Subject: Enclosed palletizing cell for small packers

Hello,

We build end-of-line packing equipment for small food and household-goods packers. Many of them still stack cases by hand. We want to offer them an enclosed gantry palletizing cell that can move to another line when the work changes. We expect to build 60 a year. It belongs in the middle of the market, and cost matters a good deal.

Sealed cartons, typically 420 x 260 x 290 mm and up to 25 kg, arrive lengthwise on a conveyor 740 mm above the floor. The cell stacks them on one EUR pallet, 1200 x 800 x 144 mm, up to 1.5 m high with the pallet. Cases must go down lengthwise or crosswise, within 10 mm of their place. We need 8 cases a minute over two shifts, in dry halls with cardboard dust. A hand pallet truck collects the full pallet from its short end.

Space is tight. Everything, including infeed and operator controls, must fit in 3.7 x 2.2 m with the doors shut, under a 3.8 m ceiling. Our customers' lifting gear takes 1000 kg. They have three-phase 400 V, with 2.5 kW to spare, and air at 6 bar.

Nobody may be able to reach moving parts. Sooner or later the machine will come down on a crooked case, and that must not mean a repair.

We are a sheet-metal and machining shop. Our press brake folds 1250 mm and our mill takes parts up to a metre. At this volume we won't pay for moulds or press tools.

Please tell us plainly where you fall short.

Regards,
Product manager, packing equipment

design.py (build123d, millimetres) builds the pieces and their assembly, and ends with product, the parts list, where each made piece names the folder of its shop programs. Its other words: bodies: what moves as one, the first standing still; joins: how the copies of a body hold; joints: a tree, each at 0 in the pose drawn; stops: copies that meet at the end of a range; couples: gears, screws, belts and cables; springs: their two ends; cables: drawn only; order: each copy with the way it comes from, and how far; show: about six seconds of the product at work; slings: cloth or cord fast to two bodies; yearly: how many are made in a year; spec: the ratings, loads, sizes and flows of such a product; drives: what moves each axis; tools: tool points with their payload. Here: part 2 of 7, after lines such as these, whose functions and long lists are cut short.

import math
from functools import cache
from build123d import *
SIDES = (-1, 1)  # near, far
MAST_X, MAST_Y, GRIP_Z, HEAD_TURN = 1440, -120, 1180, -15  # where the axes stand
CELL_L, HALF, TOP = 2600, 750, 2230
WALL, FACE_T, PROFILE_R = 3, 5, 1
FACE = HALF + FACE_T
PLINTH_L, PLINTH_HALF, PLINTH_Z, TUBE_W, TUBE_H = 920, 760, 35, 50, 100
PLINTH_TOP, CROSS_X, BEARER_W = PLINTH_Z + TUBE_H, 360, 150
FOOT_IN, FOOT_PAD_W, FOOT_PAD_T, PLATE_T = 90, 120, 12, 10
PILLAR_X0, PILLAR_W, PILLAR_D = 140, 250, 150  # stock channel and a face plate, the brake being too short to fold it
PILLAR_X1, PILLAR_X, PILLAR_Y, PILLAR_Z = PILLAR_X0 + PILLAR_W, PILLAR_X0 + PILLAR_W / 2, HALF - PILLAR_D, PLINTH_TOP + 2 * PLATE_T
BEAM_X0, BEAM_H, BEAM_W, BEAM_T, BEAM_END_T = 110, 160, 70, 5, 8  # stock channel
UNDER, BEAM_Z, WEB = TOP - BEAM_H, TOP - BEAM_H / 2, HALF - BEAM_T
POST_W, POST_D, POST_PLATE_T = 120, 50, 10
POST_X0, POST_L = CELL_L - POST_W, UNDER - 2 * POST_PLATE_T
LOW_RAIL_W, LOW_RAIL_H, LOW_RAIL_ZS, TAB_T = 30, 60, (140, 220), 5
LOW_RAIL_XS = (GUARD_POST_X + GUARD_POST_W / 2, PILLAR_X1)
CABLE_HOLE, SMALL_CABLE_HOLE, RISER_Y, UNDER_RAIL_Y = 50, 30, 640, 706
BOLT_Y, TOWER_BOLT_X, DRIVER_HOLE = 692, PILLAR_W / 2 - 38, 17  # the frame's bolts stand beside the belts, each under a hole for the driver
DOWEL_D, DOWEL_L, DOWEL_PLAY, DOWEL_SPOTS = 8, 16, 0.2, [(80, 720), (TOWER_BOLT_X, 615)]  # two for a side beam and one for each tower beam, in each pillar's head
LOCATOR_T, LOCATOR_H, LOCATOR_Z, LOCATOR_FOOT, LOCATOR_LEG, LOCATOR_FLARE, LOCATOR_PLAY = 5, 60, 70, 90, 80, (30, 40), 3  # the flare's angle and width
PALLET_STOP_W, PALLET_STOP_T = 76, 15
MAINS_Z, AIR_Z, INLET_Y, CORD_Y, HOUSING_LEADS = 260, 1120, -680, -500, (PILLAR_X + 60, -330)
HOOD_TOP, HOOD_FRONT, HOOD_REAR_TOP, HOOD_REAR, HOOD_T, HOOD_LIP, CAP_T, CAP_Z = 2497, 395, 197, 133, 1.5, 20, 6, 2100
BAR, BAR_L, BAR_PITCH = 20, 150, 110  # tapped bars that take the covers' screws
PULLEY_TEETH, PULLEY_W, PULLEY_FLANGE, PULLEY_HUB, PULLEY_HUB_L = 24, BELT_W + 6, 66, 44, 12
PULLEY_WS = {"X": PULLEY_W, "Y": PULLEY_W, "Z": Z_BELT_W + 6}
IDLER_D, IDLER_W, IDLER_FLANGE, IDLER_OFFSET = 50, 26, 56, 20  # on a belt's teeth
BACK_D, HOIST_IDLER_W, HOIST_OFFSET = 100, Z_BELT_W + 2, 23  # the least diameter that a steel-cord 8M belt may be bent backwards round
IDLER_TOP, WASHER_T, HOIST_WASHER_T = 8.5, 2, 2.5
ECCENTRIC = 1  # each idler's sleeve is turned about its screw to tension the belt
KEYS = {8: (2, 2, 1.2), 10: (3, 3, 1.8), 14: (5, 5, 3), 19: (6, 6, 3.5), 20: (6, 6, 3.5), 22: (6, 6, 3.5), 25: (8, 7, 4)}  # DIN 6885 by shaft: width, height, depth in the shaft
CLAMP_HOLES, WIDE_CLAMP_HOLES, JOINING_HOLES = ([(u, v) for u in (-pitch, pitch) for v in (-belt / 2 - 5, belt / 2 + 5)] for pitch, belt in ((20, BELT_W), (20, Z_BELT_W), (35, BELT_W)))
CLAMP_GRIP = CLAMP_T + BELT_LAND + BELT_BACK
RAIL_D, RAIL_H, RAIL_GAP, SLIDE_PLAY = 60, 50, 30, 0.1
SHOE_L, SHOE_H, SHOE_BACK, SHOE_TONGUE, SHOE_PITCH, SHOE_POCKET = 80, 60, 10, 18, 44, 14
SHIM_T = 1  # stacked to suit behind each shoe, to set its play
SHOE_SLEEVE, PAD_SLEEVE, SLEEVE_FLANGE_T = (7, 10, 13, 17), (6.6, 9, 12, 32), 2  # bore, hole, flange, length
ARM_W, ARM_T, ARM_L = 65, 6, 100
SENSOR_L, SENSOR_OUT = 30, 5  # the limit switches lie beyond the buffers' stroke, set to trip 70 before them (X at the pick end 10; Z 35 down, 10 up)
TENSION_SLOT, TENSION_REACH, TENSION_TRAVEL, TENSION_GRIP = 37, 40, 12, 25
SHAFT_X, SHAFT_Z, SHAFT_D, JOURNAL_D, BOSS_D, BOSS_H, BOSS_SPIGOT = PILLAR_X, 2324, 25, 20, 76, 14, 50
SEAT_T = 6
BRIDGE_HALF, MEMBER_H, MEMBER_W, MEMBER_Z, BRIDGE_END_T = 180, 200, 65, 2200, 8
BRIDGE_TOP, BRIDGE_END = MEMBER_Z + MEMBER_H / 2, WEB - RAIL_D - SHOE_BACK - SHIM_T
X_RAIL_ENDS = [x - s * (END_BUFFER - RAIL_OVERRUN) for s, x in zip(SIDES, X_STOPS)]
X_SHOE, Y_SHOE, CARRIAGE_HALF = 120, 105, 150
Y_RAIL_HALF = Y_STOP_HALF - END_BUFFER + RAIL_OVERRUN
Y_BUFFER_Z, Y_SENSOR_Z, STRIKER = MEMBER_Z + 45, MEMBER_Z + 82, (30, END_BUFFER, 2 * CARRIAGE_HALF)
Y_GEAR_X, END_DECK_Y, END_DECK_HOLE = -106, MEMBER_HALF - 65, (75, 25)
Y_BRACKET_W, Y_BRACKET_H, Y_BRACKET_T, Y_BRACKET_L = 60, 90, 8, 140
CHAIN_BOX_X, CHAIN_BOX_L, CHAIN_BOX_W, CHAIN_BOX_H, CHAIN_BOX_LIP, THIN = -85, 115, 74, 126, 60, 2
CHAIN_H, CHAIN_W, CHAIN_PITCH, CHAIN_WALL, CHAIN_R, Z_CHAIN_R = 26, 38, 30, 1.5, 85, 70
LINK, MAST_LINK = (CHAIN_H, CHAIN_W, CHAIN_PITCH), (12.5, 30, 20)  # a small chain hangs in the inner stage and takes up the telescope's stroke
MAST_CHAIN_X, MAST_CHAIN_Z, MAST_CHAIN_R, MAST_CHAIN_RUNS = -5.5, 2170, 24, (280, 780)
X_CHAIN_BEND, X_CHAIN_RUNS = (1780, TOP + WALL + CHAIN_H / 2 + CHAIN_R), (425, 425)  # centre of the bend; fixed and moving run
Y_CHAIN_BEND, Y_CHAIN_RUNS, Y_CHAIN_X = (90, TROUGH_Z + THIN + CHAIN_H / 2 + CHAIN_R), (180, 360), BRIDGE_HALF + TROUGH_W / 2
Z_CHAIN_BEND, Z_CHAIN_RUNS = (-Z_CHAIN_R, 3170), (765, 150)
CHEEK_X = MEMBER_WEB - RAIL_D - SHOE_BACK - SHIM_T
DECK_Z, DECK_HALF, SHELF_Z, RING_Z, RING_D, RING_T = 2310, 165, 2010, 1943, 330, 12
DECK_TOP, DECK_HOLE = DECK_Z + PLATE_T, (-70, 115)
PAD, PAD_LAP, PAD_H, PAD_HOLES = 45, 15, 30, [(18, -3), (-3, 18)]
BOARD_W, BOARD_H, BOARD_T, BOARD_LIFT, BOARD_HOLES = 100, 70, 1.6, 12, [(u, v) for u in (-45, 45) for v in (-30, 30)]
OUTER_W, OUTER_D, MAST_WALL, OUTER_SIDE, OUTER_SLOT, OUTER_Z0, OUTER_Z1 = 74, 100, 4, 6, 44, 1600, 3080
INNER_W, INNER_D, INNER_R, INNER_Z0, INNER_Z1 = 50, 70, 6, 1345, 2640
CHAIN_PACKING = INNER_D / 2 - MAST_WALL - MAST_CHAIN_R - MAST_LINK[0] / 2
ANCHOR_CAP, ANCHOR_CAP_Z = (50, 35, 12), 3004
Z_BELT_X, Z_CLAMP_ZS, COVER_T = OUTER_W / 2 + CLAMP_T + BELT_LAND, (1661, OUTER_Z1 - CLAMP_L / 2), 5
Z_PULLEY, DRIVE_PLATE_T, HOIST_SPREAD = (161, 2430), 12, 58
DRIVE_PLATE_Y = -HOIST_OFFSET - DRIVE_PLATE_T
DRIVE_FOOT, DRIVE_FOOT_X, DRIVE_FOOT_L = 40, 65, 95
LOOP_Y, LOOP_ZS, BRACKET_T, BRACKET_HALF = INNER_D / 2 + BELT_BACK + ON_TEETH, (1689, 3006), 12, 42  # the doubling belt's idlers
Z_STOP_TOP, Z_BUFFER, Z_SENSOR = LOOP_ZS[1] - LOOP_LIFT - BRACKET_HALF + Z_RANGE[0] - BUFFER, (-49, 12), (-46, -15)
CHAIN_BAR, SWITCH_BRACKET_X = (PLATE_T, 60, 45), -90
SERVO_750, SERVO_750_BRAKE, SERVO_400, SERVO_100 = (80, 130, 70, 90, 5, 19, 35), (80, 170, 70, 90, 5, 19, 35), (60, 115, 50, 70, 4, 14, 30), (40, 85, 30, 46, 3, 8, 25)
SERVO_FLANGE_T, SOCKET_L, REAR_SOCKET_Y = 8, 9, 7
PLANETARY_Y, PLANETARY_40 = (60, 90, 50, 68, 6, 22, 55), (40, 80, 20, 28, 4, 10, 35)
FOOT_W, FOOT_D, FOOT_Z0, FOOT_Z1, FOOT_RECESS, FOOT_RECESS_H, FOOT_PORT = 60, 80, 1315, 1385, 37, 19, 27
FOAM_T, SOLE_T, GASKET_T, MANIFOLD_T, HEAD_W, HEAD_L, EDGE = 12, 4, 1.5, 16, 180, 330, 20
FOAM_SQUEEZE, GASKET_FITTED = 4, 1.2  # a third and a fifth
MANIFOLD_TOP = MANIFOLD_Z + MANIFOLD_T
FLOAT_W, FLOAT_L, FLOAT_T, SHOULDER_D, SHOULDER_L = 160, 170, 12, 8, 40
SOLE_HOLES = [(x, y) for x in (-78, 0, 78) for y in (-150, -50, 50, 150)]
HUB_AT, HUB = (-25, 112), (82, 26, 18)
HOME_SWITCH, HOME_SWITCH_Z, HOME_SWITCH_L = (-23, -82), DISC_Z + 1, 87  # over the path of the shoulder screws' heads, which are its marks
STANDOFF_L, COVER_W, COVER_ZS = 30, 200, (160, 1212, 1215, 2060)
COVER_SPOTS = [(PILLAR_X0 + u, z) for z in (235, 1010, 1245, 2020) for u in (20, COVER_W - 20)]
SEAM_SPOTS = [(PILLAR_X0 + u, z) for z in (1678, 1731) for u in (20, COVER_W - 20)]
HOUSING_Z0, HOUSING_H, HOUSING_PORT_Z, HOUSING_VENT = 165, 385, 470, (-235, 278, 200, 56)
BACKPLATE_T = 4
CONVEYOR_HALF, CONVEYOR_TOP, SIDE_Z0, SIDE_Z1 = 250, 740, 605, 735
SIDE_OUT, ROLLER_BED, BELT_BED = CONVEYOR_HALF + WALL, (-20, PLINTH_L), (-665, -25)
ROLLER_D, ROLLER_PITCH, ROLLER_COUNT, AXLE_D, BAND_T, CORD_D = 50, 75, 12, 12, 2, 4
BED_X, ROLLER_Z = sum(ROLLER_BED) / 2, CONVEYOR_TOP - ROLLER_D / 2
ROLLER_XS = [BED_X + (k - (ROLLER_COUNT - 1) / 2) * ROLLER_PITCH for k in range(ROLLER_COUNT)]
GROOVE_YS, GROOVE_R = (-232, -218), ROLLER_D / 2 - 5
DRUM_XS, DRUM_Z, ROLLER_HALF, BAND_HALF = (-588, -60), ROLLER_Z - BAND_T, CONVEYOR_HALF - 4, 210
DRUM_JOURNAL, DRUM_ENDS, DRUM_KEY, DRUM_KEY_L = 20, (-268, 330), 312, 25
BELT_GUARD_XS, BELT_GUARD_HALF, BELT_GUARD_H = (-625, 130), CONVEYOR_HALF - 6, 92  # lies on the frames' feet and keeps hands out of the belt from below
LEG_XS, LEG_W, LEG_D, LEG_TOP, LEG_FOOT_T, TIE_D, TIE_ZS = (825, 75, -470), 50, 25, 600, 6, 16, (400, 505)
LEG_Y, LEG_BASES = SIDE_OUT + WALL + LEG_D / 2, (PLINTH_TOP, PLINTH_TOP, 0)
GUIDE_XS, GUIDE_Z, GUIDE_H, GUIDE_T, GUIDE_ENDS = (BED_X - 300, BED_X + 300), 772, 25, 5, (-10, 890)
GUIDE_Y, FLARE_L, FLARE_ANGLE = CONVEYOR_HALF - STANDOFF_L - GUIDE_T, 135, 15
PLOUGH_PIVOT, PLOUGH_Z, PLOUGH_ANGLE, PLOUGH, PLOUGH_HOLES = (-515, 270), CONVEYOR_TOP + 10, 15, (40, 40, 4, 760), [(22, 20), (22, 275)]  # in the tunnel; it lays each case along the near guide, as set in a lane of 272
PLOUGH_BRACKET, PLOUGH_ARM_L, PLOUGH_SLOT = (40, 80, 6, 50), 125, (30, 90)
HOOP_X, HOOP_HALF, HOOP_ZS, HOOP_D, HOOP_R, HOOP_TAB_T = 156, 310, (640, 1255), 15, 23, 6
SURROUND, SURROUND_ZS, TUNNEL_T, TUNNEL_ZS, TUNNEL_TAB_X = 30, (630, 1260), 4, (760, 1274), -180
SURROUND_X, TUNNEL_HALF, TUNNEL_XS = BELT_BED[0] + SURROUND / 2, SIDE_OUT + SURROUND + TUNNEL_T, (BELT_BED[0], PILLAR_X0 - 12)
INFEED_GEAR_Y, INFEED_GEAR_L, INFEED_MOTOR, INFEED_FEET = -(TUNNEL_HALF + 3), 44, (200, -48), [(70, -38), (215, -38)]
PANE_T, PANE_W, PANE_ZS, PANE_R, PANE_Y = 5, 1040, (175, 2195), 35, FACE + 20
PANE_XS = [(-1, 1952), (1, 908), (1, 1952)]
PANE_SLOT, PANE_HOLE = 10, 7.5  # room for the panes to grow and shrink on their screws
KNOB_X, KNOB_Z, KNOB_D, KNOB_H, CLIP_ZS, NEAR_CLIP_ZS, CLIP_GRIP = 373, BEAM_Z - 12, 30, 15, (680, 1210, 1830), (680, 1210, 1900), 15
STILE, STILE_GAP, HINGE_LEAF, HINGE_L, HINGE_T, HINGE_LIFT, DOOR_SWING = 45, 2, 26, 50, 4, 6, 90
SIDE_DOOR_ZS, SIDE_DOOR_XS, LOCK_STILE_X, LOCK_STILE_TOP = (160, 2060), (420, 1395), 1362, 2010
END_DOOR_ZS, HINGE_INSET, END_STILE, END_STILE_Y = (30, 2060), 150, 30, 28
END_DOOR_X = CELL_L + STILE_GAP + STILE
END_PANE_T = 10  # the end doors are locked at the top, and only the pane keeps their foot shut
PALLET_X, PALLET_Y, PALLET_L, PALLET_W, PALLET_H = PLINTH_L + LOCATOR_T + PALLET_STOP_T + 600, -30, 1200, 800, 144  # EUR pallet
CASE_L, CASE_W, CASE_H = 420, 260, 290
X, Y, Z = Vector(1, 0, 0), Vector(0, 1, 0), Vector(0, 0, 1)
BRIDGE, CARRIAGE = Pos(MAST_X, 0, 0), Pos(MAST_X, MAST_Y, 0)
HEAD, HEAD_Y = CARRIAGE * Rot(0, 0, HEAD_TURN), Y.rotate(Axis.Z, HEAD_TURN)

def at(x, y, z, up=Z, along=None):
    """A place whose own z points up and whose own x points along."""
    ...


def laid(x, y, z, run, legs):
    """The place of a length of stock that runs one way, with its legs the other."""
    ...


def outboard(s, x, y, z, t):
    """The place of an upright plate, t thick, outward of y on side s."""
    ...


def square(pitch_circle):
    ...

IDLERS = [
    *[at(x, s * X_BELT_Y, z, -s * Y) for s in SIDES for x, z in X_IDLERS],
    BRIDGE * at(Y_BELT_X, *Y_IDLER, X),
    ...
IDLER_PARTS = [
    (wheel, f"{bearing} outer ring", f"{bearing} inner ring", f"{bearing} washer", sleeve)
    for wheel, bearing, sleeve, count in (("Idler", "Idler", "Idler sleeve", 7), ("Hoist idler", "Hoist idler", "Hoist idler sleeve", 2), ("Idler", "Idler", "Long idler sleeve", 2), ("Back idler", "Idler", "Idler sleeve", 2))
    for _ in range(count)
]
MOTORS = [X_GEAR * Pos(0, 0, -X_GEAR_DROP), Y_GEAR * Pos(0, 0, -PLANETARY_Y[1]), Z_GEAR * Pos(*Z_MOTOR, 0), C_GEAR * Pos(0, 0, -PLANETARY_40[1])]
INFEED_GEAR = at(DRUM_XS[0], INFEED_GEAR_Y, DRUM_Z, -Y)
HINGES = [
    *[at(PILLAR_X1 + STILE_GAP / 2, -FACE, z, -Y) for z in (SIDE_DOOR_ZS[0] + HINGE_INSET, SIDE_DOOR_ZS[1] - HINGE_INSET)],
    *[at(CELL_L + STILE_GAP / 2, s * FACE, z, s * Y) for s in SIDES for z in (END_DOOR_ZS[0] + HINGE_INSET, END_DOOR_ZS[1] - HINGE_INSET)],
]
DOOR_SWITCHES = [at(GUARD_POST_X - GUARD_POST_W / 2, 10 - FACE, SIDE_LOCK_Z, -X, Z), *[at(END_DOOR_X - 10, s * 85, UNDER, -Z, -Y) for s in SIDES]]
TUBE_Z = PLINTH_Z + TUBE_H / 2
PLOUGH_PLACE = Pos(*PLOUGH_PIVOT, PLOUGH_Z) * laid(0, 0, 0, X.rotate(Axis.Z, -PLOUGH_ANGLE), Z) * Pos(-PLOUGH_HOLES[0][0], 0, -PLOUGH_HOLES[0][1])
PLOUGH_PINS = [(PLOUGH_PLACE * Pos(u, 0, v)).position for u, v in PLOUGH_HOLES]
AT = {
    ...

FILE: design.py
    "Near belt frame": [at(sum(BELT_BED) / 2, -SIDE_OUT, SIDE_Z0, Y, -X)],
    "Far belt frame": [at(sum(BELT_BED) / 2, SIDE_OUT, SIDE_Z0, -Y)],
    "Roller": [*[at(x, 0, ROLLER_Z, Y) for x in ROLLER_XS[:-1]], at(DRUM_XS[1], 0, DRUM_Z, Y)],
    "Motor roller": [at(ROLLER_XS[-1], 0, ROLLER_Z, Y)],
    "Axle nut": [at(ROLLER_XS[-1], -SIDE_OUT, ROLLER_Z, -Y)],
    "Round belt": [at(x, GROOVE_YS[k % 2], ROLLER_Z, -Y) for k, x in enumerate(ROLLER_XS[:-1])],
    "Drive drum": [at(DRUM_XS[0], 0, DRUM_Z, -Y, Z)],
    "Drum key": [at(DRUM_XS[0], -DRUM_KEY, DRUM_Z + DRUM_JOURNAL / 2 - KEYS[DRUM_JOURNAL][2], Z, Y)],
    "Drum bearing": [at(DRUM_XS[0], s * SIDE_OUT, DRUM_Z, s * Y) for s in SIDES],
    "Infeed gearbox": [INFEED_GEAR], "Infeed output": [INFEED_GEAR], "Infeed motor": [INFEED_GEAR * Pos(*INFEED_MOTOR, INFEED_GEAR_L)],
    "Infeed belt": [at(DRUM_XS[0], 0, DRUM_Z, -Y)],
    "Slider bed": [at(sum(DRUM_XS) / 2, 0, CONVEYOR_TOP - BAND_T - 0.5, -Z)],
    "Hinge plate": [outboard(s, BELT_BED[1], SIDE_OUT, SIDE_Z0, WALL) for s in SIDES],
    "Belt guard": [at(BELT_GUARD_XS[0], 0, SIDE_Z0 + WALL)],
    "Leg": [at(x, s * LEG_Y, PLINTH_TOP + LEG_FOOT_T) for x in LEG_XS[:2] for s in SIDES],
    "Long leg": [at(LEG_XS[2], s * LEG_Y, LEG_FOOT_T) for s in SIDES],
    "Leg foot": [at(x, s * LEG_Y, z) for x, z in zip(LEG_XS, LEG_BASES) for s in SIDES],
    "Leg gusset": [outboard(s, x, SIDE_OUT, SIDE_Z0, WALL) for x in LEG_XS for s in SIDES],
    "Leg tie": [at(x, LEG_D / 2 - LEG_Y, z, Y) for x in LEG_XS for z in TIE_ZS],
    "Case stop": [at(ROLLER_BED[1] + 2 * WALL, 0, 728, -X, -Y)],
    "Case guide": [at(GUIDE_ENDS[0], s * GUIDE_Y, GUIDE_Z, s * Y) for s in SIDES],
    "Plough": [PLOUGH_PLACE],
    "Plough arm": [at(*(PLOUGH_PINS[1] - ARM_T * Z), along=Y)],
    "Plough bracket": [laid(pin.X + PLOUGH_BRACKET[3] / 2, SIDE_OUT, PLOUGH_Z - k * ARM_T, -X, -Z) for k, pin in enumerate(PLOUGH_PINS)],
    "Hoop": [at(HOOP_X, 0, HOOP_ZS[0], X)],
    "Hoop tab": [outboard(s, HOOP_X, SIDE_OUT, HOOP_ZS[0], HOOP_TAB_T) for s in SIDES],
    "Surround leg": [at(SURROUND_X, s * (SIDE_OUT + SURROUND / 2), SURROUND_ZS[0], Z, s * Y) for s in SIDES],
    "Surround top": [at(SURROUND_X, 0, SURROUND_ZS[1] - SURROUND / 2, Y, Z)],
    "Tunnel": [at(sum(TUNNEL_XS) / 2, 0, TUNNEL_ZS[1], -Z)],
    "Photocell": [at(ROLLER_BED[1] - 18, SIDE_OUT, 770, -Y), at(PLINTH_L, PALLET_Y, TUBE_Z, X), HEAD * at(-30, HEAD_L / 2 + WALL, MANIFOLD_TOP + 10, Y, Z)],  # across the rollers before the stop, at the pallet's middle block, beside the head
    # Guards
    "Side pane": [outboard(s, x, PANE_Y, PANE_ZS[0], PANE_T) for s, x in PANE_XS],
    "Pane spacer": [at(x + k * KNOB_X, s * HALF, KNOB_Z, s * Y) for s, x in PANE_XS for k in SIDES],
    "Pane knob": [at(x + k * KNOB_X, s * (PANE_Y + PANE_T), KNOB_Z, s * Y) for s, x in PANE_XS for k in SIDES],
    "Pane clip": [at(x + k * PANE_W / 2, s * FACE, z, s * Y, k * X) for (s, x), k in zip((PANE_XS[0], *PANE_XS), (-1, 1, -1, 1)) for z in (CLIP_ZS if s > 0 else NEAR_CLIP_ZS)],
    "Pane joiner": [at((PANE_XS[1][1] + PANE_XS[2][1]) / 2, PANE_Y + PANE_T / 2, z, Y) for z in CLIP_ZS],
    "Rear pane": [at(PILLAR_X0 - PANE_T, 0, HOUSING_Z0 + HOUSING_H + 5, X)],
    "Side hinge stile": [at(PILLAR_X1 + STILE_GAP + STILE / 2, STILE / 2 - FACE, SIDE_DOOR_ZS[0])],
    "Side lock stile": [at(LOCK_STILE_X, -FACE - PANE_T - STILE / 2, SIDE_DOOR_ZS[0])],  # the lock stiles stand outside the panes, and are the doors' grips
    "Side door pane": [at(SIDE_DOOR_XS[0], -FACE, SIDE_DOOR_ZS[0], -Y)],
    "End hinge stile": [at(END_DOOR_X - STILE / 2, s * (FACE - STILE / 2), END_DOOR_ZS[s > 0], -s * Z) for s in SIDES],
    "End lock stile": [at(END_DOOR_X + END_PANE_T + END_STILE / 2, s * END_STILE_Y, END_DOOR_ZS[0]) for s in SIDES],
    "End door pane": [at(END_DOOR_X + END_PANE_T * (s < 0), 0, END_DOOR_ZS[0], s * X, s * Y) for s in SIDES],
    "Fixed hinge leaf": HINGES, "Moving hinge leaf": HINGES, "Door switch": DOOR_SWITCHES, "Door actuator": DOOR_SWITCHES,
    # Load
    "Pallet": [at(PALLET_X, PALLET_Y, 0)],
    "Case": [
        *[at(PALLET_X + (PALLET_L - CASE_W) / 2 - k * (CASE_W + 2), PALLET_Y - (PALLET_W - CASE_L) / 2, PALLET_H, along=Y) for k in range(4)],
        at(1270, 190, PALLET_H), at(300, -80, CONVEYOR_TOP), HEAD * at(0, 0, GRIP_Z + FOAM_SQUEEZE - CASE_H, along=Y),
    ],
}
for (wheel, outer, inner, cap, sleeve), idler in zip(IDLER_PARTS, IDLERS):
    for name, place in ((wheel, idler), (outer, idler), (inner, idler), (cap, idler * Pos(ECCENTRIC, 0, IDLER_TOP)), (sleeve, idler)):
        AT.setdefault(name, []).append(place)
AT["Pallet stop"] = [p * Pos(LOCATOR_FOOT - PALLET_STOP_W / 2, 0, LOCATOR_T) for p in AT["Pallet locator"]]
AT["Spindle bearing inner ring"] = AT["Spindle bearing outer ring"]
AT["Shaft bearing outer ring"] = AT["Shaft bearing inner ring"] = AT["Bearing boss"]
AT["Roller axle"], AT["Motor roller axle"] = AT["Roller"], AT["Motor roller"]
AT["Slide washer"] = [p * Pos(5, s * TENSION_SLOT, PLATE_T) for p in AT["Tension slide"] for s in SIDES]
AT["Slide washer"] += [at(x, s * y, sum(END_DOOR_ZS) / 2 + v, up) for s in SIDES for x, y, up in ((END_DOOR_X + END_PANE_T, FACE - STILE / 2, X), (END_DOOR_X, END_STILE_Y, -X)) for v in (-930, -310, 310, 930)]  # on the end doors' panes
AT["Shoe shim"] = [p * Pos(0, 0, -SHIM_T) for p in AT["Slide shoe"]]
AT["Shoe sleeve"] = [p * Pos(s * SHOE_PITCH / 2, 0) for p in AT["Slide shoe"] for s in SIDES]
AT["Pad sleeve"] = [p * Pos(*hole) for p in AT["Corner pad"] for hole in PAD_HOLES]
AT["Earth lug"], AT["Earth nut"] = ([p * Pos(0, 0, z) for p in AT["Earth stud"]] for z in (0.8, 1.8))
AT["Small cable bush"] = [*[p * Pos(s * END_DECK_HOLE[0], END_DECK_HOLE[1], WALL) for p in AT["End deck"] for s in SIDES], AT["Console root"][0] * Pos(0, 0, WALL)]
AT["Gland nut"] = [p * at(0, 0, -wall, -Z) for p, wall in zip(AT["Mains gland"] + AT["Cable gland"], (WALL, THIN))]
AT["Grommet"] = [*AT["Button station"], *AT["Exit button"], at(PILLAR_X0, INLET_Y, AIR_Z, -X), CARRIAGE * at(*DECK_HOLE, DECK_TOP)]
AT["Switch nut"] = [p * Pos(0, 0, z) for name, z in (("Limit switch", -SENSOR_OUT), ("Proximity switch", 1 - EDGE)) for p in AT[name]]
AT["Home switch nut"] = [CARRIAGE * at(*HOME_SWITCH, FOOT_Z0)]
AT["Contact block"] = [p * at(0, 0, -THIN, -Z) for name in ("Stop button", "Push button") for p in AT[name]]
AT["Main switch body"] = [AT["Main switch"][0] * at(0, 0, -THIN, -Z)]
AT["Standoff"] = [at(x, s * FACE, z, s * Y) for s in SIDES for x, z in COVER_SPOTS + SEAM_SPOTS * (s < 0)]
AT["Threaded spacer"] = [
    *[at(PILLAR_X0 + THIN, y, HOUSING_Z0 + z, X) for y in (-535, 0, 535) for z in (45, HOUSING_H - 45)],
    *[at(x, s * CONVEYOR_HALF, GUIDE_Z, -s * Y) for s in SIDES for x in GUIDE_XS],
    *[at(TUNNEL_TAB_X, s * SIDE_OUT, 670, s * Y) for s in SIDES],
]


# ================================================================ screws

STANDARDS = {"Cap screw": "ISO4762", "Button screw": "ISO7380", "Sunk screw": "ISO10642", "Hex bolt": "ISO4017", "Set screw": "ISO4026"}
CAP, BUTTON, SUNK, HEX, SET = STANDARDS
# By thread: pitch, clearance hole, cap head, button head, hexagon key of a cap screw, of the others
THREADS = {3: (0.5, 3.4, 5.5, 5.7, 2.5, 2), 4: (0.7, 4.5, 7, 7.6, 3, 2.5), 5: (0.8, 5.5, 8.5, 9.5, 4, 3), 6: (1, 6.6, 10, 10.5, 5, 4), 8: (1.25, 9, 13, 14, 6, 5), 10: (1.5, 11, 16, 17.5, 8, 6)}
# Countersunk rivet nuts as set, for walls thinner than their thread. By thread: hole, length, length of thread
RIVET_NUTS, RIVET_HEAD = {4: (6, 8.5, 4.5), 5: (7, 10, 5.5), 6: (9, 11, 6.5), 8: (11, 13, 8)}, 1.5
SCREWS, NUTS_IN = {}, {}


def copies(*items):
    """Names of copies: a piece for all of them, (piece, numbers...) for some; sets of screws likewise."""
    names = []
    for item in items:
        what, *numbers = item if isinstance(item, tuple) else (item,)
        every = what.names if isinstance(what, Screws) else [f"{what}-{k + 1}" for k in range(len(AT[what]))]
        names += [every[k - 1] for k in numbers] if numbers else every
    return names


class Screws:
    """A set of like screws: each spot lies under a head, z pointing out; grip is the thickness that they clamp.
    nuts: the copies that take them in rivet nuts, in turn and in equal shares. hole: an oversize clearance hole, for setting.
    Screws in metal go in with medium threadlocker; those that pass through polycarbonate, which it would crack, have a nylon patch instead."""

    def __init__(self, kind, d, length, grip, spots, nuts=(), hole=None):
        self.kind, self.d, self.length, self.grip, self.spots = kind, d, length, grip, list(spots)
        self.hosts, self.hole = copies(*nuts), hole or THREADS[d][1]
        for k, spot in enumerate(self.spots if nuts else []):
            places = AT.setdefault(f"Rivet nut M{d}", [])
            places.append(spot * Pos(0, 0, -grip))
            NUTS_IN.setdefault(self.hosts[k * len(self.hosts) // len(self.spots)], []).append((f"Rivet nut M{d}", len(places)))
        self.piece = f"{kind} M{d}x{length}"
        before = sum(len(s.spots) for s in SCREWS.setdefault(self.piece, []))
        self.names = [f"{self.piece}-{before + k + 1}" for k in range(len(self.spots))]
        SCREWS[self.piece].append(self)


def spots(name, points, up=Z, only=slice(None)):
    """The same points, in a piece's own coordinates, on its copies."""
    return [place * at(*p, up) for place in AT[name][only] for p in points]


def grid(us, vs, z):
    return [(u, v, z) for u in us for v in vs]


def lifted(points, z):
    return [(*p, z) for p in points]


def both(size):
    return (-size, size)


def key_top(shaft):
    return shaft / 2 + KEYS[shaft][1] - KEYS[shaft][2]


PILLARS, BELT_FRAMES, ROLLER_FRAMES = ["Near pillar", "Far pillar"], ["Near belt frame", "Far belt frame"], [("Roller frame", 1), ("Roller frame", 2)]

FOOT_BOLTS = Screws(HEX, 10, 20, PLATE_T, spots("Pillar foot", grid(both(PILLAR_W / 2 + 18), both(35), PLATE_T)))
BEAM_BOLTS = Screws(CAP, 10, 16, BEAM_T, [at(x, s * BOLT_Y, UNDER + BEAM_T) for s in SIDES for x in (PILLAR_X0 + 25, PILLAR_X1 - 25, POST_X0 + 26, CELL_L - 26)])
TOWER_BOLTS = Screws(CAP, 10, 16, BEAM_T, [at(PILLAR_X - k * TOWER_BOLT_X, s * RISER_Y, UNDER + BEAM_T) for k in SIDES for s in SIDES])
GUSSET_SCREWS = Screws(BUTTON, 8, 20, FACE_T, [at(x, s * FACE, z, s * Y) for s in SIDES for x, z in ((2444, 2090), (2444, 2135), (2487, 2135), (2530, 2188), (2578, 2188))], nuts=["Near beam", "Far beam"])
END_BEAM_SCREWS = Screws(BUTTON, 8, 16, BEAM_T, [at(CELL_L + BEAM_T, s * 705, BEAM_Z + v, X) for s in SIDES for v in both(50)])
GUARD_POST_SCREWS = Screws(CAP, 5, 16, POST_PLATE_T, spots("Guard post head", grid(both(57), [4], 0), -Z))
TAB_SCREWS = Screws(BUTTON, 6, 16, TAB_T, spots("Rail tab", grid([0], both(46), TAB_T)), nuts=["Guard post", "Near post", "Far pillar", "Far post"])
LOCATOR_SCREWS = Screws(SUNK, 8, 35, LOCATOR_T + PALLET_STOP_T, spots("Pallet stop", grid(both(20), [0], PALLET_STOP_T)), nuts=["Plinth front"])

X_RAIL_SCREWS = Screws(BUTTON, 5, 8, WALL, spots("X rail", [(WALL - RAIL_D / 2, 0, (X_RAIL_ENDS[1] - X_RAIL_ENDS[0]) / 2 + 450 * k) for k in range(-2, 3)], X), hole=6.6)  # the lower rail rests on its screws, the upper is set over a gauge
TRAY_SCREWS = Screws(SUNK, 4, 8, WALL, spots("Chain tray", [(0, WALL, z) for z in (60, 700, 1420, 2020)], Y))
CAP_SCREWS = Screws(CAP, 6, 22, PLATE_T + BEAM_T, [at(x, s * (WEB - PLATE_T), z, -s * Y) for s in SIDES for x in (SHAFT_X - 85, SHAFT_X + 110) for z in (2140, 2200)])
BOSS_SCREWS = Screws(SUNK, 5, 20, BOSS_H, spots("Bearing boss", lifted(square(62), CAP_T + BOSS_H)))
SEAT_SCREWS = Screws(CAP, 8, 20, SEAT_T, spots("Gearbox seat", grid(both(PILLAR_W / 2 - 38), both(52), SEAT_T)), nuts=[("Tower beam", 2, 1)])
X_GEAR_SCREWS = Screws(CAP, 6, 16, SEAT_T, spots("Gearbox seat", grid(both(49), both(36), 0), -Z))
MOTOR_SCREWS = [Screws(CAP, servo[4], 16, SERVO_FLANGE_T, [place * at(*p, -SERVO_FLANGE_T, -Z) for p in square(servo[3])]) for place, servo in zip(MOTORS, (SERVO_750, SERVO_400, SERVO_750_BRAKE, SERVO_100))]
PULLEY_BORES = {"X": SHAFT_D, "Y": PLANETARY_Y[5], "Z": JOURNAL_D}
PULLEY_SCREWS = Screws(SET, 6, 6, 0, [p * at(key_top(d) + 6, 0, (PULLEY_WS[axis] + PULLEY_HUB_L) / 2, X) for axis, d in PULLEY_BORES.items() for p in AT[f"{axis} pulley"]])
IDLER_SCREWS = {
    sleeve: Screws(CAP, d, length, IDLER_TOP + t + offset, spots(sleeve, [(ECCENTRIC, 0, IDLER_TOP + t)]))
    for sleeve, d, length, t, offset in (("Idler sleeve", 8, 40, WASHER_T, IDLER_OFFSET), ("Long idler sleeve", 8, 60, WASHER_T, OUTER_W / 2), ("Hoist idler sleeve", 10, 45, HOIST_WASHER_T, HOIST_OFFSET))
}
X_SLIDE_SCREWS = Screws(CAP, 5, 18, PLATE_T + WASHER_T, spots("Slide washer", [(0, 0, WASHER_T)], Z, slice(4)))
Y_SLIDE_SCREWS = Screws(CAP, 5, 22, PLATE_T + WASHER_T, spots("Slide washer", [(0, 0, WASHER_T)], Z, slice(4, 6)), nuts=["Rear member"])
TENSION_SCREWS = Screws(CAP, 6, 35, TENSION_GRIP, spots("Tension slide", [(TENSION_REACH + TENSION_GRIP, 0, PLATE_T / 2)], X))
BAR_ZS = ((BAR_L - BAR_PITCH) / 2, (BAR_L + BAR_PITCH) / 2)
HOOD_SCREWS, HOUSING_DOOR_SCREWS, PANEL_SCREWS = (Screws(BUTTON, 5, 12, t, spots("Fixing bar", [(0, BAR / 2 + t, z) for z in BAR_ZS], Y, part)) for t, part in ((HOOD_T, slice(4)), (THIN + WALL, slice(4, 8)), (4, slice(8, 10))))

Y_RAIL_SCREWS = Screws(BUTTON, 6, 16, WALL, spots("Y rail", [(RAIL_D / 2 + WALL, 0, Y_RAIL_HALF + 340 * k) for k in (-1.5, -0.5, 0.5, 1.5)], X), nuts=["Y rail"], hole=7.5)  # set as the X rails are
BRIDGE_SCREWS = Screws(BUTTON, 8, 16, BRIDGE_END_T, [BRIDGE * at(k * 148, s * BRIDGE_END, z, s * Y) for s in SIDES for k in SIDES for z in (MEMBER_Z, MEMBER_Z + 78)])
X_SHOE_SCREWS, Y_SHOE_SCREWS = (Screws(CAP, 6, length, SHOE_SLEEVE[3] + SHIM_T, spots("Shoe sleeve", [(0, 0, SHOE_SLEEVE[3])], Z, part)) for length, part in ((25, slice(8)), (30, slice(8, 16))))
X_ARM_SCREWS, Y_ARM_SCREWS = (Screws(BUTTON, 6, 16, t, spots("Belt arm", [(-t, ARM_W - 9, ARM_L / 2 + u) for u in both(35)], -X, part)) for t, part in ((BRIDGE_END_T, slice(2)), (PLATE_T, slice(2, 3))))  # from inside: an arm comes off, and its belt out, with the bridge in place
CLAMP_SCREWS = Screws(SUNK, 4, 16, CLAMP_GRIP, spots("Joining clamp", lifted(JOINING_HOLES, 0), -Z))
INNER_CLAMP_SCREWS = Screws(SUNK, 4, 20, CLAMP_GRIP, spots("Belt clamp", lifted(CLAMP_HOLES, 0), -Z), nuts=["Inner stage"])
Z_CLAMP_SCREWS = Screws(SUNK, 4, 20, CLAMP_GRIP + COVER_T, spots("Clamp cover", lifted(WIDE_CLAMP_HOLES, COVER_T)))
END_DECK_SCREWS = Screws(BUTTON, 6, 16, WALL, spots("End deck", grid(both(148), [-20, 35], WALL)), nuts=["Front member", "Rear member", "Rear member", "Front member"])
CHAIN_BOX_SCREWS = Screws(BUTTON, 6, 8, THIN, spots("Chain box", [(u, CHAIN_BOX_W / 2, CHAIN_BOX_LIP - 15) for u in both(35)], Y))
TROUGH_SCREWS = Screws(BUTTON, 5, 12, THIN, [BRIDGE * at(BRIDGE_HALF + THIN, y, MEMBER_Z - 4, X) for y in (-560, -200, 280, 560)], nuts=["Front member"])
Y_BRACKET_SCREWS = Screws(BUTTON, 8, 16, Y_BRACKET_T, spots("Y gear bracket", [(x, Y_BRACKET_T, z) for x in (19, 49) for z in (12, Y_BRACKET_L - 12)], Y))
Y_GEAR_SCREWS = Screws(CAP, 6, 20, Y_BRACKET_T, spots("Y gearbox", lifted(square(PLANETARY_Y[3]), Y_BRACKET_T)))


def chain_screw(name, radius, runs, end, link=LINK):
    return spots(name, [(link[2] / 2 - runs[end], SIDES[end] * (radius + link[0] / 2 - CHAIN_WALL), 0)], -SIDES[end] * Y)


X_CHAIN_FIXED = Screws(BUTTON, 4, 10, CHAIN_WALL + WALL, chain_screw("X chain", CHAIN_R, X_CHAIN_RUNS, 0))
X_CHAIN_MOVING = Screws(BUTTON, 4, 10, CHAIN_WALL, chain_screw("X chain", CHAIN_R, X_CHAIN_RUNS, 1), nuts=["Chain box"])
Y_CHAIN_FIXED, Y_CHAIN_MOVING = (Screws(BUTTON, 4, 10, CHAIN_WALL, chain_screw("Y chain", CHAIN_R, Y_CHAIN_RUNS, end), nuts) for end, nuts in enumerate((["Chain trough"], [])))
Z_CHAIN_FIXED, Z_CHAIN_MOVING = (Screws(BUTTON, 4, 10, CHAIN_WALL, chain_screw("Z chain", Z_CHAIN_R, Z_CHAIN_RUNS, end), nuts) for end, nuts in enumerate((["Chain guide"], [])))
MAST_CHAIN_FIXED, MAST_CHAIN_MOVING = (Screws(BUTTON, 4, length, CHAIN_WALL + CHAIN_PACKING, chain_screw("Mast chain", MAST_CHAIN_R, MAST_CHAIN_RUNS, end, MAST_LINK)) for end, length in enumerate((6, 10)))

CHEEK_XS = both(CHEEK_X - PLATE_T / 2)
DECK_SCREWS = Screws(CAP, 5, 20, PLATE_T, spots("Deck", grid(CHEEK_XS, (-125, 60, 125), PLATE_T)))
RING_SCREWS = Screws(CAP, 5, 20, RING_T, spots("Guard ring", grid(CHEEK_XS, both(85), 0), -Z))
SHELF_SCREWS = Screws(CAP, 5, 20, PLATE_T, [CARRIAGE * at(k * CHEEK_X, y, SHELF_Z + PLATE_T / 2, k * X) for k in SIDES for y in both(105)])
PAD_SCREWS = Screws(CAP, 5, 40, PAD_SLEEVE[3], spots("Pad sleeve", [(0, 0, PAD_SLEEVE[3])]))
ANCHOR_SCREWS = Screws(CAP, 5, 20, PLATE_T, spots("Belt anchor", grid(both(14), [0], -PLATE_T), -Z))
STRIKER_SCREWS = Screws(CAP, 8, 40, STRIKER[0], spots("Striker bar", [(STRIKER[0] / 2, 0, CARRIAGE_HALF + y) for y in both(90)], X))
DRIVE_FOOT_SCREWS = Screws(CAP, 6, 25, PLATE_T, [CARRIAGE * at(x, DRIVE_PLATE_Y - DRIVE_FOOT / 2 + v, DECK_Z, -Z) for x in (DRIVE_FOOT_X + 10, DRIVE_FOOT_X + DRIVE_FOOT_L - 10) for v in both(11)])
DRIVE_PLATE_SCREWS = Screws(CAP, 6, 50, DRIVE_FOOT, spots("Drive foot", [(-DRIVE_FOOT / 2, 0, DRIVE_FOOT_L / 2 + u) for u in (-24, 0, 24)], -X))
Z_GEAR_SCREWS = Screws(SUNK, 6, 25, DRIVE_PLATE_T, spots("Z gearbox", grid(both(29), both(29), -DRIVE_PLATE_T), -Z))
Z_STOP_SCREWS = Screws(CAP, 8, 20, PLATE_T, spots("Z stop", [(0, 0, -PLATE_T)], -Z))
SWITCH_BRACKET_SCREWS = Screws(BUTTON, 5, 12, WALL, [CARRIAGE * at(SWITCH_BRACKET_X + u, Z_SENSOR[1], DECK_TOP + WALL) for u in (16, 32)])
GUIDE_FOOT_SCREWS = Screws(BUTTON, 5, 12, WALL, spots("Chain guide", [(u, WALL, 24) for u in both(14)], Y))
BRACKET_FOOT_SCREWS = Screws(BUTTON, 5, 12, WALL, spots("Box bracket", [(u, WALL, 26) for u in (-80, 0, 80)], Y))
BOX_SCREWS = Screws(BUTTON, 5, 16, WALL, spots("Junction box", grid(both(88), both(122), -WALL), -Z))
BOARD_SCREWS = Screws(BUTTON, 3, 8, BOARD_T, spots("Sensor board", lifted(BOARD_HOLES, BOARD_T)))

ANCHOR_CAP_SCREWS = Screws(SUNK, 5, 25, ANCHOR_CAP[2] + MAST_WALL, spots("Anchor cap", grid(both(14), [0], ANCHOR_CAP[2])))
IDLER_BRACKET_SCREWS = Screws(CAP, 5, 18, BRACKET_T, spots("Idler bracket", grid((-20, 32), both(30), 0), -Z))
CHAIN_BAR_SCREWS = Screws(SUNK, 4, 12, OUTER_SIDE, spots("Chain bar", [(0, v, -OUTER_SIDE) for v in (3, 19)], -Z))

FOOT_SCREWS = Screws(SUNK, 5, 16, (FOOT_D - INNER_D) / 2, [CARRIAGE * at(x, s * FOOT_D / 2, FOOT_Z1 - 18, s * Y) for s in SIDES for x in both(11)], nuts=["Inner stage"])
C_GEAR_SCREWS = Screws(CAP, 4, 20, INNER_Z0 - FOOT_Z0 - FOOT_RECESS_H, spots("Mast foot", lifted(square(PLANETARY_40[3]), FOOT_RECESS_H), -Z))
DISC_SCREWS = Screws(CAP, 5, 35, 24, spots("Mast foot", grid(both(18), both(28), 24)))
SPINDLE_SCREWS = Screws(SUNK, 5, 20, FLOAT_T, spots("Float plate", lifted(square(48), 0), -Z))
SOLE_SCREWS = Screws(SUNK, 4, 12, SOLE_T + GASKET_FITTED, spots("Sole plate", lifted(SOLE_HOLES, 0), -Z))
HEAD_END_SCREWS = Screws(BUTTON, 5, 12, WALL, [HEAD * at(k * x, s * (HEAD_L / 2 + WALL), MANIFOLD_TOP + z, s * Y) for s in SIDES for k in SIDES for x, z in (((HEAD_W - EDGE) / 2, EDGE / 2), (58, -MANIFOLD_T / 2))])
EJECTOR_SCREWS = Screws(CAP, 4, 35, 28, spots("Ejector", grid(both(30), [-20], 28)))
HUB_SCREWS = Screws(CAP, 4, 25, HUB[2], spots("Sensor hub", grid(both(35), [0], HUB[2])))

COVER_SCREWS = Screws(BUTTON, 5, 10, THIN, spots("Standoff", [(0, 0, STANDOFF_L + THIN)]))
HOUSING_SPACER_SCREWS, FRAME_SPACER_SCREWS = (Screws(BUTTON, 5, 10, t, spots("Threaded spacer", [(0, 0, -t)], -Z, part)) for t, part in ((THIN, slice(6)), (WALL, slice(6, 12))))
BACKPLATE_SCREWS = Screws(BUTTON, 5, 12, BACKPLATE_T, spots("Threaded spacer", [(0, 0, STANDOFF_L + BACKPLATE_T)], Z, slice(6)))
GUIDE_SCREWS = Screws(SUNK, 5, 12, GUIDE_T, spots("Threaded spacer", [(0, 0, STANDOFF_L + GUIDE_T)], Z, slice(6, 10)))
TUNNEL_TAB_SCREWS = Screws(BUTTON, 5, 12, TUNNEL_T, spots("Threaded spacer", [(0, 0, STANDOFF_L + TUNNEL_T)], Z, slice(10, 12)))
TUNNEL_SCREWS = Screws(BUTTON, 5, 16, TUNNEL_T, [at(SURROUND_X, s * TUNNEL_HALF, z, s * Y) for s in SIDES for z in (820, 1180)], nuts=["Surround leg"])
CONSOLE_SCREWS = Screws(BUTTON, 5, 8, WALL, spots("Console root", grid((-50, 30), both(62), WALL)))
STATION_SCREWS = Screws(CAP, 4, 20, 11, spots("Button station", [(-26, 58, 11), (26, -58, 11)]), nuts=["Control cover"])
EXIT_BUTTON_SCREWS = Screws(CAP, 4, 16, 11, spots("Exit button", [(-25, 30, 11), (25, -30, 11)]))
GRILLE_SCREWS = Screws(SUNK, 4, 14, 5, spots("Filter grille", grid(both(41), both(41), 5)), nuts=["Control cover"])
HOUSING_GRILLE_SCREWS = Screws(SUNK, 4, 14, 5, spots("Housing grille", grid(both(92), [0], 5)), nuts=["Housing door"])
HOUSING_SCREWS = Screws(BUTTON, 6, 16, WALL, [at(PILLAR_X + u, s * (PILLAR_Y - WALL), HOUSING_Z0 + z, -s * Y) for s in SIDES for u in both(65) for z in (60, HOUSING_H - 50)], nuts=PILLARS)
DIN_SCREWS = Screws(BUTTON, 4, 6, 1, spots("Mounting rail", grid((-262, 0, 262), [0], 1)))
DRIVE_SCREWS = Screws(BUTTON, 4, 6, THIN, [p for name in ("Servo drive", "Braking resistor", "Mains filter") for p in spots(name, grid([0], both(92), THIN))])
AIR_UNIT_SCREWS = Screws(BUTTON, 5, 16, 4, spots("Air service unit", grid([0], both(92), 4)), nuts=["Near pillar"])
CAMERA_SCREWS = Screws(BUTTON, 4, 14, 4, spots("Camera", grid(both(30), [0], 4)), nuts=["Near pillar"])

HINGE_PLATE_SCREWS = Screws(BUTTON, 6, 16, WALL, [at(BELT_BED[1] + u, s * (SIDE_OUT + WALL), z, s * Y) for s in SIDES for u, z in ((23, 630), (23, 675), (-25, 630), (-70, 665))], nuts=[frame for pair in zip(ROLLER_FRAMES, BELT_FRAMES) for frame in pair])
LEG_SCREWS = Screws(BUTTON, 6, 16, WALL, [at(x + u, s * (SIDE_OUT + WALL), SIDE_Z0 + 30, s * Y) for x in LEG_XS for s in SIDES for u in both(42)], nuts=2 * ROLLER_FRAMES + BELT_FRAMES)
LEG_FOOT_SCREWS = Screws(BUTTON, 6, 20, LEG_FOOT_T, spots("Leg foot", grid([0], both(28), LEG_FOOT_T), Z, slice(4)), nuts=["Front bearer", "Rear bearer"])
CASE_STOP_SCREWS = Screws(BUTTON, 6, 16, WALL, [at(ROLLER_BED[1] - 18, s * (SIDE_OUT + WALL), z, s * Y) for s in SIDES for z in (675, 718)], nuts=ROLLER_FRAMES)
BED_SCREWS = Screws(BUTTON, 5, 16, WALL, [at(sum(DRUM_XS) / 2 + u, s * SIDE_OUT, 715, s * Y) for s in SIDES for u in both(110)], nuts=["Slider bed"])
DRUM_SCREWS = Screws(CAP, 5, 20, 9, spots("Drum bearing", grid(both(32.5), [0], 9)), nuts=BELT_FRAMES)
BELT_GUARD_SCREWS = Screws(BUTTON, 5, 16, WALL, [at(x, y, SIDE_Z0, -Z) for x in (-555, -215) for y in both(238)], nuts=["Belt guard"])
INFEED_SCREWS = Screws(CAP, 6, 14, WALL, spots("Infeed gearbox", lifted(INFEED_FEET, INFEED_GEAR_Y + CONVEYOR_HALF), -Z))
HOOP_SCREWS = Screws(BUTTON, 6, 10, WALL, [at(HOOP_X, s * CONVEYOR_HALF, HOOP_ZS[0] + v, -s * Y) for s in SIDES for v in both(20)])
SURROUND_SCREWS = Screws(BUTTON, 6, 16, WALL, spots("Surround leg", [(-SURROUND / 2 - WALL, 0, z) for z in (20, 85)], -X), nuts=["Surround leg"])
PHOTOCELL_SCREWS = Screws(CAP, 3, 16, 13, spots("Photocell", grid([0], both(11), 13)))
PLOUGH_BRACKET_SCREWS = Screws(BUTTON, 6, 20, PLOUGH_BRACKET[2], spots("Plough bracket", [(PLOUGH_BRACKET[2], PLOUGH_BRACKET[1] - 12, PLOUGH_BRACKET[3] / 2 + u) for u in both(14)], X), nuts=["Far belt frame"])
PLOUGH_SCREWS = Screws(BUTTON, 6, 10, PLOUGH[2], spots("Plough", [(u, PLOUGH[2], v) for u, v in PLOUGH_HOLES], Y))
PLOUGH_CLAMP_SCREW = Screws(BUTTON, 6, 12, ARM_T, [at(PLOUGH_PINS[1].X, PLOUGH_PIVOT[1], PLOUGH_Z)])

KNOB_SCREWS = Screws(CAP, 5, 40, PANE_Y - HALF + PANE_T + 5, spots("Pane knob", [(0, 0, 5)]))
POST_CLIP_SCREWS = Screws(CAP, 5, 30, 20, spots("Pane clip", [(15, 0, 20)], Z, slice(3)), nuts=["Guard post"])
CLIP_SCREWS = Screws(CAP, 5, 25, 20, spots("Pane clip", [(15, 0, 20)], Z, slice(3, 12)))
REAR_PANE_SCREWS = Screws(BUTTON, 5, 16, PANE_T, [at(PILLAR_X0 - PANE_T, s * (PILLAR_Y + 11), z, -X) for s in SIDES for z in (650, 1300, 1950)], nuts=PILLARS, hole=PANE_HOLE)
FIXED_LEAF_SCREWS = Screws(SUNK, 5, 10, HINGE_T, spots("Fixed hinge leaf", grid([-17], both(14), HINGE_T)))
MOVING_LEAF_SCREWS = Screws(SUNK, 5, 16, HINGE_T, spots("Moving hinge leaf", grid([17], both(14), HINGE_T)), nuts=["Side hinge stile", "End hinge stile"])
SIDE_DOOR_SCREWS = Screws(BUTTON, 5, 16, PANE_T, [at(x, y, z, up) for x, y, up in ((SIDE_DOOR_XS[0] + 9, -FACE - PANE_T, -Y), (LOCK_STILE_X, -FACE, Y)) for z in (220, 800, 1380, 1960)], nuts=["Side hinge stile", "Side lock stile"])
END_DOOR_SCREWS = Screws(BUTTON, 5, 25, END_PANE_T + WASHER_T, spots("Slide washer", [(0, 0, WASHER_T)], Z, slice(6, None)), nuts=[(name, k) for k in (1, 2) for name in ("End hinge stile", "End lock stile")])
SIDE_SWITCH_SCREWS = Screws(CAP, 4, 25, 16, spots("Door switch", grid(both(10), [28], 16), Z, slice(1)), nuts=["Guard post"])
END_SWITCH_SCREWS = Screws(CAP, 4, 20, 16, spots("Door switch", grid(both(10), [28], 16), Z, slice(1, 3)))
SIDE_ACTUATOR_SCREWS, END_ACTUATOR_SCREWS = (Screws(kind, 4, length, t, spots("Door actuator", [(u, -10 - t, 26) for u in both(8)], -Y, part)) for kind, length, t, part in ((CAP, 16, PANE_T + WALL, slice(1)), (BUTTON, 18, END_PANE_T, slice(1, 3))))


# ================================================================ features

UP = (Align.CENTER, Align.CENTER, Align.MIN)
ADD, CUT = Mode.ADD, Mode.SUBTRACT


def area(x0, x1, y0, y1, mode=ADD, r=0):
    """A rectangle in the open sketch."""
    with Locations(((x0 + x1) / 2, (y0 + y1) / 2)):
        RectangleRounded(x1 - x0, y1 - y0, r, mode=mode) if r else Rectangle(x1 - x0, y1 - y0, mode=mode)


def rounds(d, points=((0, 0),), mode=CUT):
    """Round holes in the open sketch."""
    with Locations(*points):
        Circle(d / 2, mode=mode)


def block(x0, x1, y0, y1, z0, z1, mode=ADD):
    with Locations((x0, y0, z0)):
        Box(x1 - x0, y1 - y0, z1 - z0, align=Align.MIN, mode=mode)


def barrel(d, z0, z1, places=((0, 0),), mode=ADD):
    """Cylinders along z, at points or places."""
    with Locations(*[(p if isinstance(p, Location) else Pos(*p)) * Pos(0, 0, z0) for p in places]):
        Cylinder(d / 2, z1 - z0, align=UP, mode=mode)


def local(name, places, copy=0):
    """Places of the product, seen from a piece's first copy, or another."""
    return [AT[name][copy].inverse() * p for p in places]


def clearance(name, *sets, counterbore=0, depth=0):
    """Clearance holes for these screws, countersunk for sunk heads."""
    for screws in sets:
        places, hole = local(name, screws.spots), screws.hole
        barrel(hole, -(depth or screws.grip), 0, places, CUT)
        if counterbore:
            barrel(counterbore, 0, 30, places, CUT)
        if screws.kind == SUNK:
            sink = 1.12 * screws.d - hole / 2
            with Locations(*[p * Pos(0, 0, -sink) for p in places]):
                Cone(hole / 2, hole / 2 + sink + 1, sink + 1, align=UP, mode=CUT)


def nut_holes(d, places):
    """Countersunk holes for rivet nuts."""
    hole, length, _ = RIVET_NUTS[d]
    barrel(hole, -length, 0, places, CUT)
    with Locations(*[p * Pos(0, 0, -RIVET_HEAD) for p in places]):
        Cone(hole / 2, hole / 2 + RIVET_HEAD, RIVET_HEAD, align=UP, mode=CUT)


def riveted(name, *sets):
    """Holes for the rivet nuts that take these screws."""
    for screws in sets:
        nut_holes(screws.d, local(name, [p * Pos(0, 0, -screws.grip) for p in screws.spots]))


def tapped(name, *sets, blind=False, beyond=4, copy=0):
    """Threads for these screws; a blind one ends in its tap drill's hole."""
    for screws in sets:
        places, pitch = local(name, screws.spots, copy), THREADS[screws.d][0]
        end = screws.length + (1.5 * pitch if blind else beyond)
        barrel(screws.d, -end, -screws.grip, places, CUT)
        if blind:
            barrel(math.ceil(round(10 * (screws.d - pitch), 3)) / 10, -end - 2 * pitch, -end, places, CUT)


def tip_room(name, screws, depth):
    """Holes that clear the tips of screws which end at this piece."""
    barrel(screws.d + 2, -screws.length - depth, depth - screws.length, local(name, screws.spots), CUT)


def seats(name, d, others, start, end):
    """Holes along the axes of other pieces."""
    barrel(d, start, end, local(name, AT[others]), CUT)


def bolted_down(name, bolts):
    """A beam's holes for the frame's bolts and dowels, and over each bolt one for the driver."""
    clearance(name, bolts)
    barrel(DRIVER_HOLE, BEAM_H - 2 * BEAM_T, BEAM_H - BEAM_T, local(name, bolts.spots), CUT)
    seats(name, DOWEL_D + DOWEL_PLAY, "Dowel", PLATE_T, PLATE_T + BEAM_T)


def flange(start, end, height, t, angle=90, r=None):
    """A flange folded up along an edge of a base that lies on z = 0, to its left; height is measured outside, from the sharp corner."""
    r, edge = r or t, Vector(*end) - Vector(*start)
    reach = height - (r + t) * math.tan(math.radians(angle / 2))
    way = Vector(math.cos(math.radians(angle)), math.sin(math.radians(angle)))
    with BuildSketch(Plane((*end, 0), x_dir=edge.cross(Z), z_dir=-edge), mode=Mode.PRIVATE) as profile:
        with BuildLine():
            outer, inner = CenterArc((0, r + t), r + t, -90, angle), CenterArc((0, r + t), r, -90, angle)
            Polyline(outer @ 1, outer @ 1 + way * reach, inner @ 1 + way * reach, inner @ 1)
            Line(inner @ 0, outer @ 0)
        make_face()
    extrude(profile.sketch, edge.length, dir=-edge)


def folded_u(length, width, t, heights, r=None):
    """A strip along x, with a flange on each long edge; width is measured outside."""
    x, y = length / 2, width / 2 - t - (r or t)
    block(-x, x, -y, y, 0, t)
    flange((-x, -y), (x, -y), heights[0], t, r=r)
    flange((x, y), (-x, y), heights[1], t, r=r)


def tube(w, h, wall, start, end, mitres=(0, 0), r=None):
    """Rectangular tube along z, its corners those of EN 10219 unless r is given; a mitre of 1 lengthens its +x side at the end, -1 at the start."""
    r = r or 2 * wall
    with BuildSketch(Plane.XY.offset(start - w), mode=Mode.PRIVATE) as stock:
        RectangleRounded(w, h, r)
        area(wall - w / 2, w / 2 - wall, wall - h / 2, h / 2 - wall, CUT, max(r - wall, 0))
    extrude(stock.sketch, end - start + 2 * w)
    split(bisect_by=Plane((0, 0, start), z_dir=(-mitres[0], 0, 1)))
    split(bisect_by=Plane((0, 0, end), z_dir=(mitres[1], 0, -1)))


def channel(w, h, wall, length):
    """Channel along z, its back on y = 0."""
    block(-w / 2, w / 2, 0, h, 0, length)
    block(wall - w / 2, w / 2 - wall, wall, h, 0, length, CUT)


def angle_bar(w, h, wall, length):
    block(0, w, 0, h, 0, length)
    block(wall, w, wall, h, 0, length, CUT)


def turned(profile):
    """Revolves points (radius, z) about z."""
    with BuildSketch(Plane.XZ, mode=Mode.PRIVATE) as half:
        Polygon(*profile, align=None)
    revolve(half.sketch, Axis.Z)


def hexagon(flats, z0, z1, mode=ADD):
    with BuildSketch(Plane.XY.offset(z0), mode=Mode.PRIVATE) as outline:
        RegularPolygon(flats / 2, 6, major_radius=False)
    extrude(outline.sketch, z1 - z0, mode=mode)


def key_shape(shaft, z, length, mode=ADD, play=0):
    """A round-ended key, or its seat, on the +x side of a shaft along z."""
    width, height, depth = KEYS[shaft]
    with BuildSketch(Plane((shaft / 2 - depth, 0, z), x_dir=Z, z_dir=X), mode=Mode.PRIVATE) as outline:
        SlotOverall(length, width - play)
    extrude(outline.sketch, height, mode=mode)


def keyed_bore(shaft, z0, z1):
    barrel(shaft, z0, z1, mode=CUT)
    block(0, key_top(shaft) + 0.2, -KEYS[shaft][0] / 2, KEYS[shaft][0] / 2, z0, z1, CUT)


# ================================================================ plinth and frame

PLINTH_SIDE, PLINTH_END, VENT_D = (PLINTH_L - TUBE_W) / 2, PLINTH_HALF - TUBE_W / 2, 6.6
CROSS_L, FRONT_BEARER_L, REAR_BEARER_L = 2 * (PLINTH_HALF - TUBE_W), PLINTH_L - CROSS_X - 1.5 * TUBE_W, CROSS_X - 1.5 * TUBE_W
PILLAR_L, BEAM_L, X_RAIL_L = UNDER - PLATE_T - PILLAR_Z, CELL_L - BEAM_END_T - BEAM_X0, X_RAIL_ENDS[1] - X_RAIL_ENDS[0]
LOW_RAIL_LS = [POST_X0 - x - 2 * TAB_T for x in LOW_RAIL_XS]


def vent(z, depth):
    """Lets a closed tube breathe in welding and coating."""
    barrel(VENT_D, -WALL, 0, [at(0, -depth / 2, z, -Y)], CUT)


def make_plinth_side():
    with BuildPart() as piece:
        tube(TUBE_W, TUBE_H, WALL, -PLINTH_SIDE, PLINTH_SIDE, (-1, 1))
        vent(0, TUBE_H)
    return piece.part


def make_plinth_end():
    with BuildPart() as piece:
        tube(TUBE_W, TUBE_H, WALL, -PLINTH_END, PLINTH_END, (-1, 1))
        vent(0, TUBE_H)
    return piece.part


def make_plinth_front():
    with BuildPart() as piece:
        tube(TUBE_W, TUBE_H, WALL, -PLINTH_END, PLINTH_END, (-1, 1))
        riveted("Plinth front", LOCATOR_SCREWS)
        tapped("Plinth front", PHOTOCELL_SCREWS)
    return piece.part


def make_plinth_cross_tube():
    with BuildPart() as piece:
        tube(TUBE_W, TUBE_H, WALL, 0, CROSS_L)
        vent(CROSS_L / 2, TUBE_H)
    return piece.part


def bearer(name, length):
    with BuildPart() as piece:
        tube(BEARER_W, TUBE_H, WALL, 0, length)
        riveted(name, LEG_FOOT_SCREWS)
    return piece.part


def make_front_bearer():
    return bearer("Front bearer", FRONT_BEARER_L)


def make_rear_bearer():
    return bearer("Rear bearer", REAR_BEARER_L)


def make_foot_pad():
    with BuildPart() as piece:
        with BuildSketch():
            RectangleRounded(FOOT_PAD_W, FOOT_PAD_W, 10)
            rounds(12)
        extrude(amount=FOOT_PAD_T)
    return piece.part


def make_levelling_foot():
    with BuildPart() as piece:
        turned([(0, 0), (25, 0), (25, 6), (12, 13), (6, 13), (6, 60), (0, 60)])
        hexagon(17, 13, 20)
    return piece.part


def make_foot_nut():
    return lock_nut(12, 18, 6)


def make_pillar_seat():
    with BuildPart() as piece:
        with BuildSketch():
            area(10 - PILLAR_X, PILLAR_W / 2 + 35, -100, 100, r=8)
        extrude(amount=PLATE_T)
        tapped("Pillar seat", FOOT_BOLTS)
    return piece.part


def make_pillar_foot():
    with BuildPart() as piece:
        with BuildSketch():
            area(-PILLAR_W / 2 - 35, PILLAR_W / 2 + 35, -105, 65, r=8)
        extrude(amount=PLATE_T)
        clearance("Pillar foot", FOOT_BOLTS)
    return piece.part
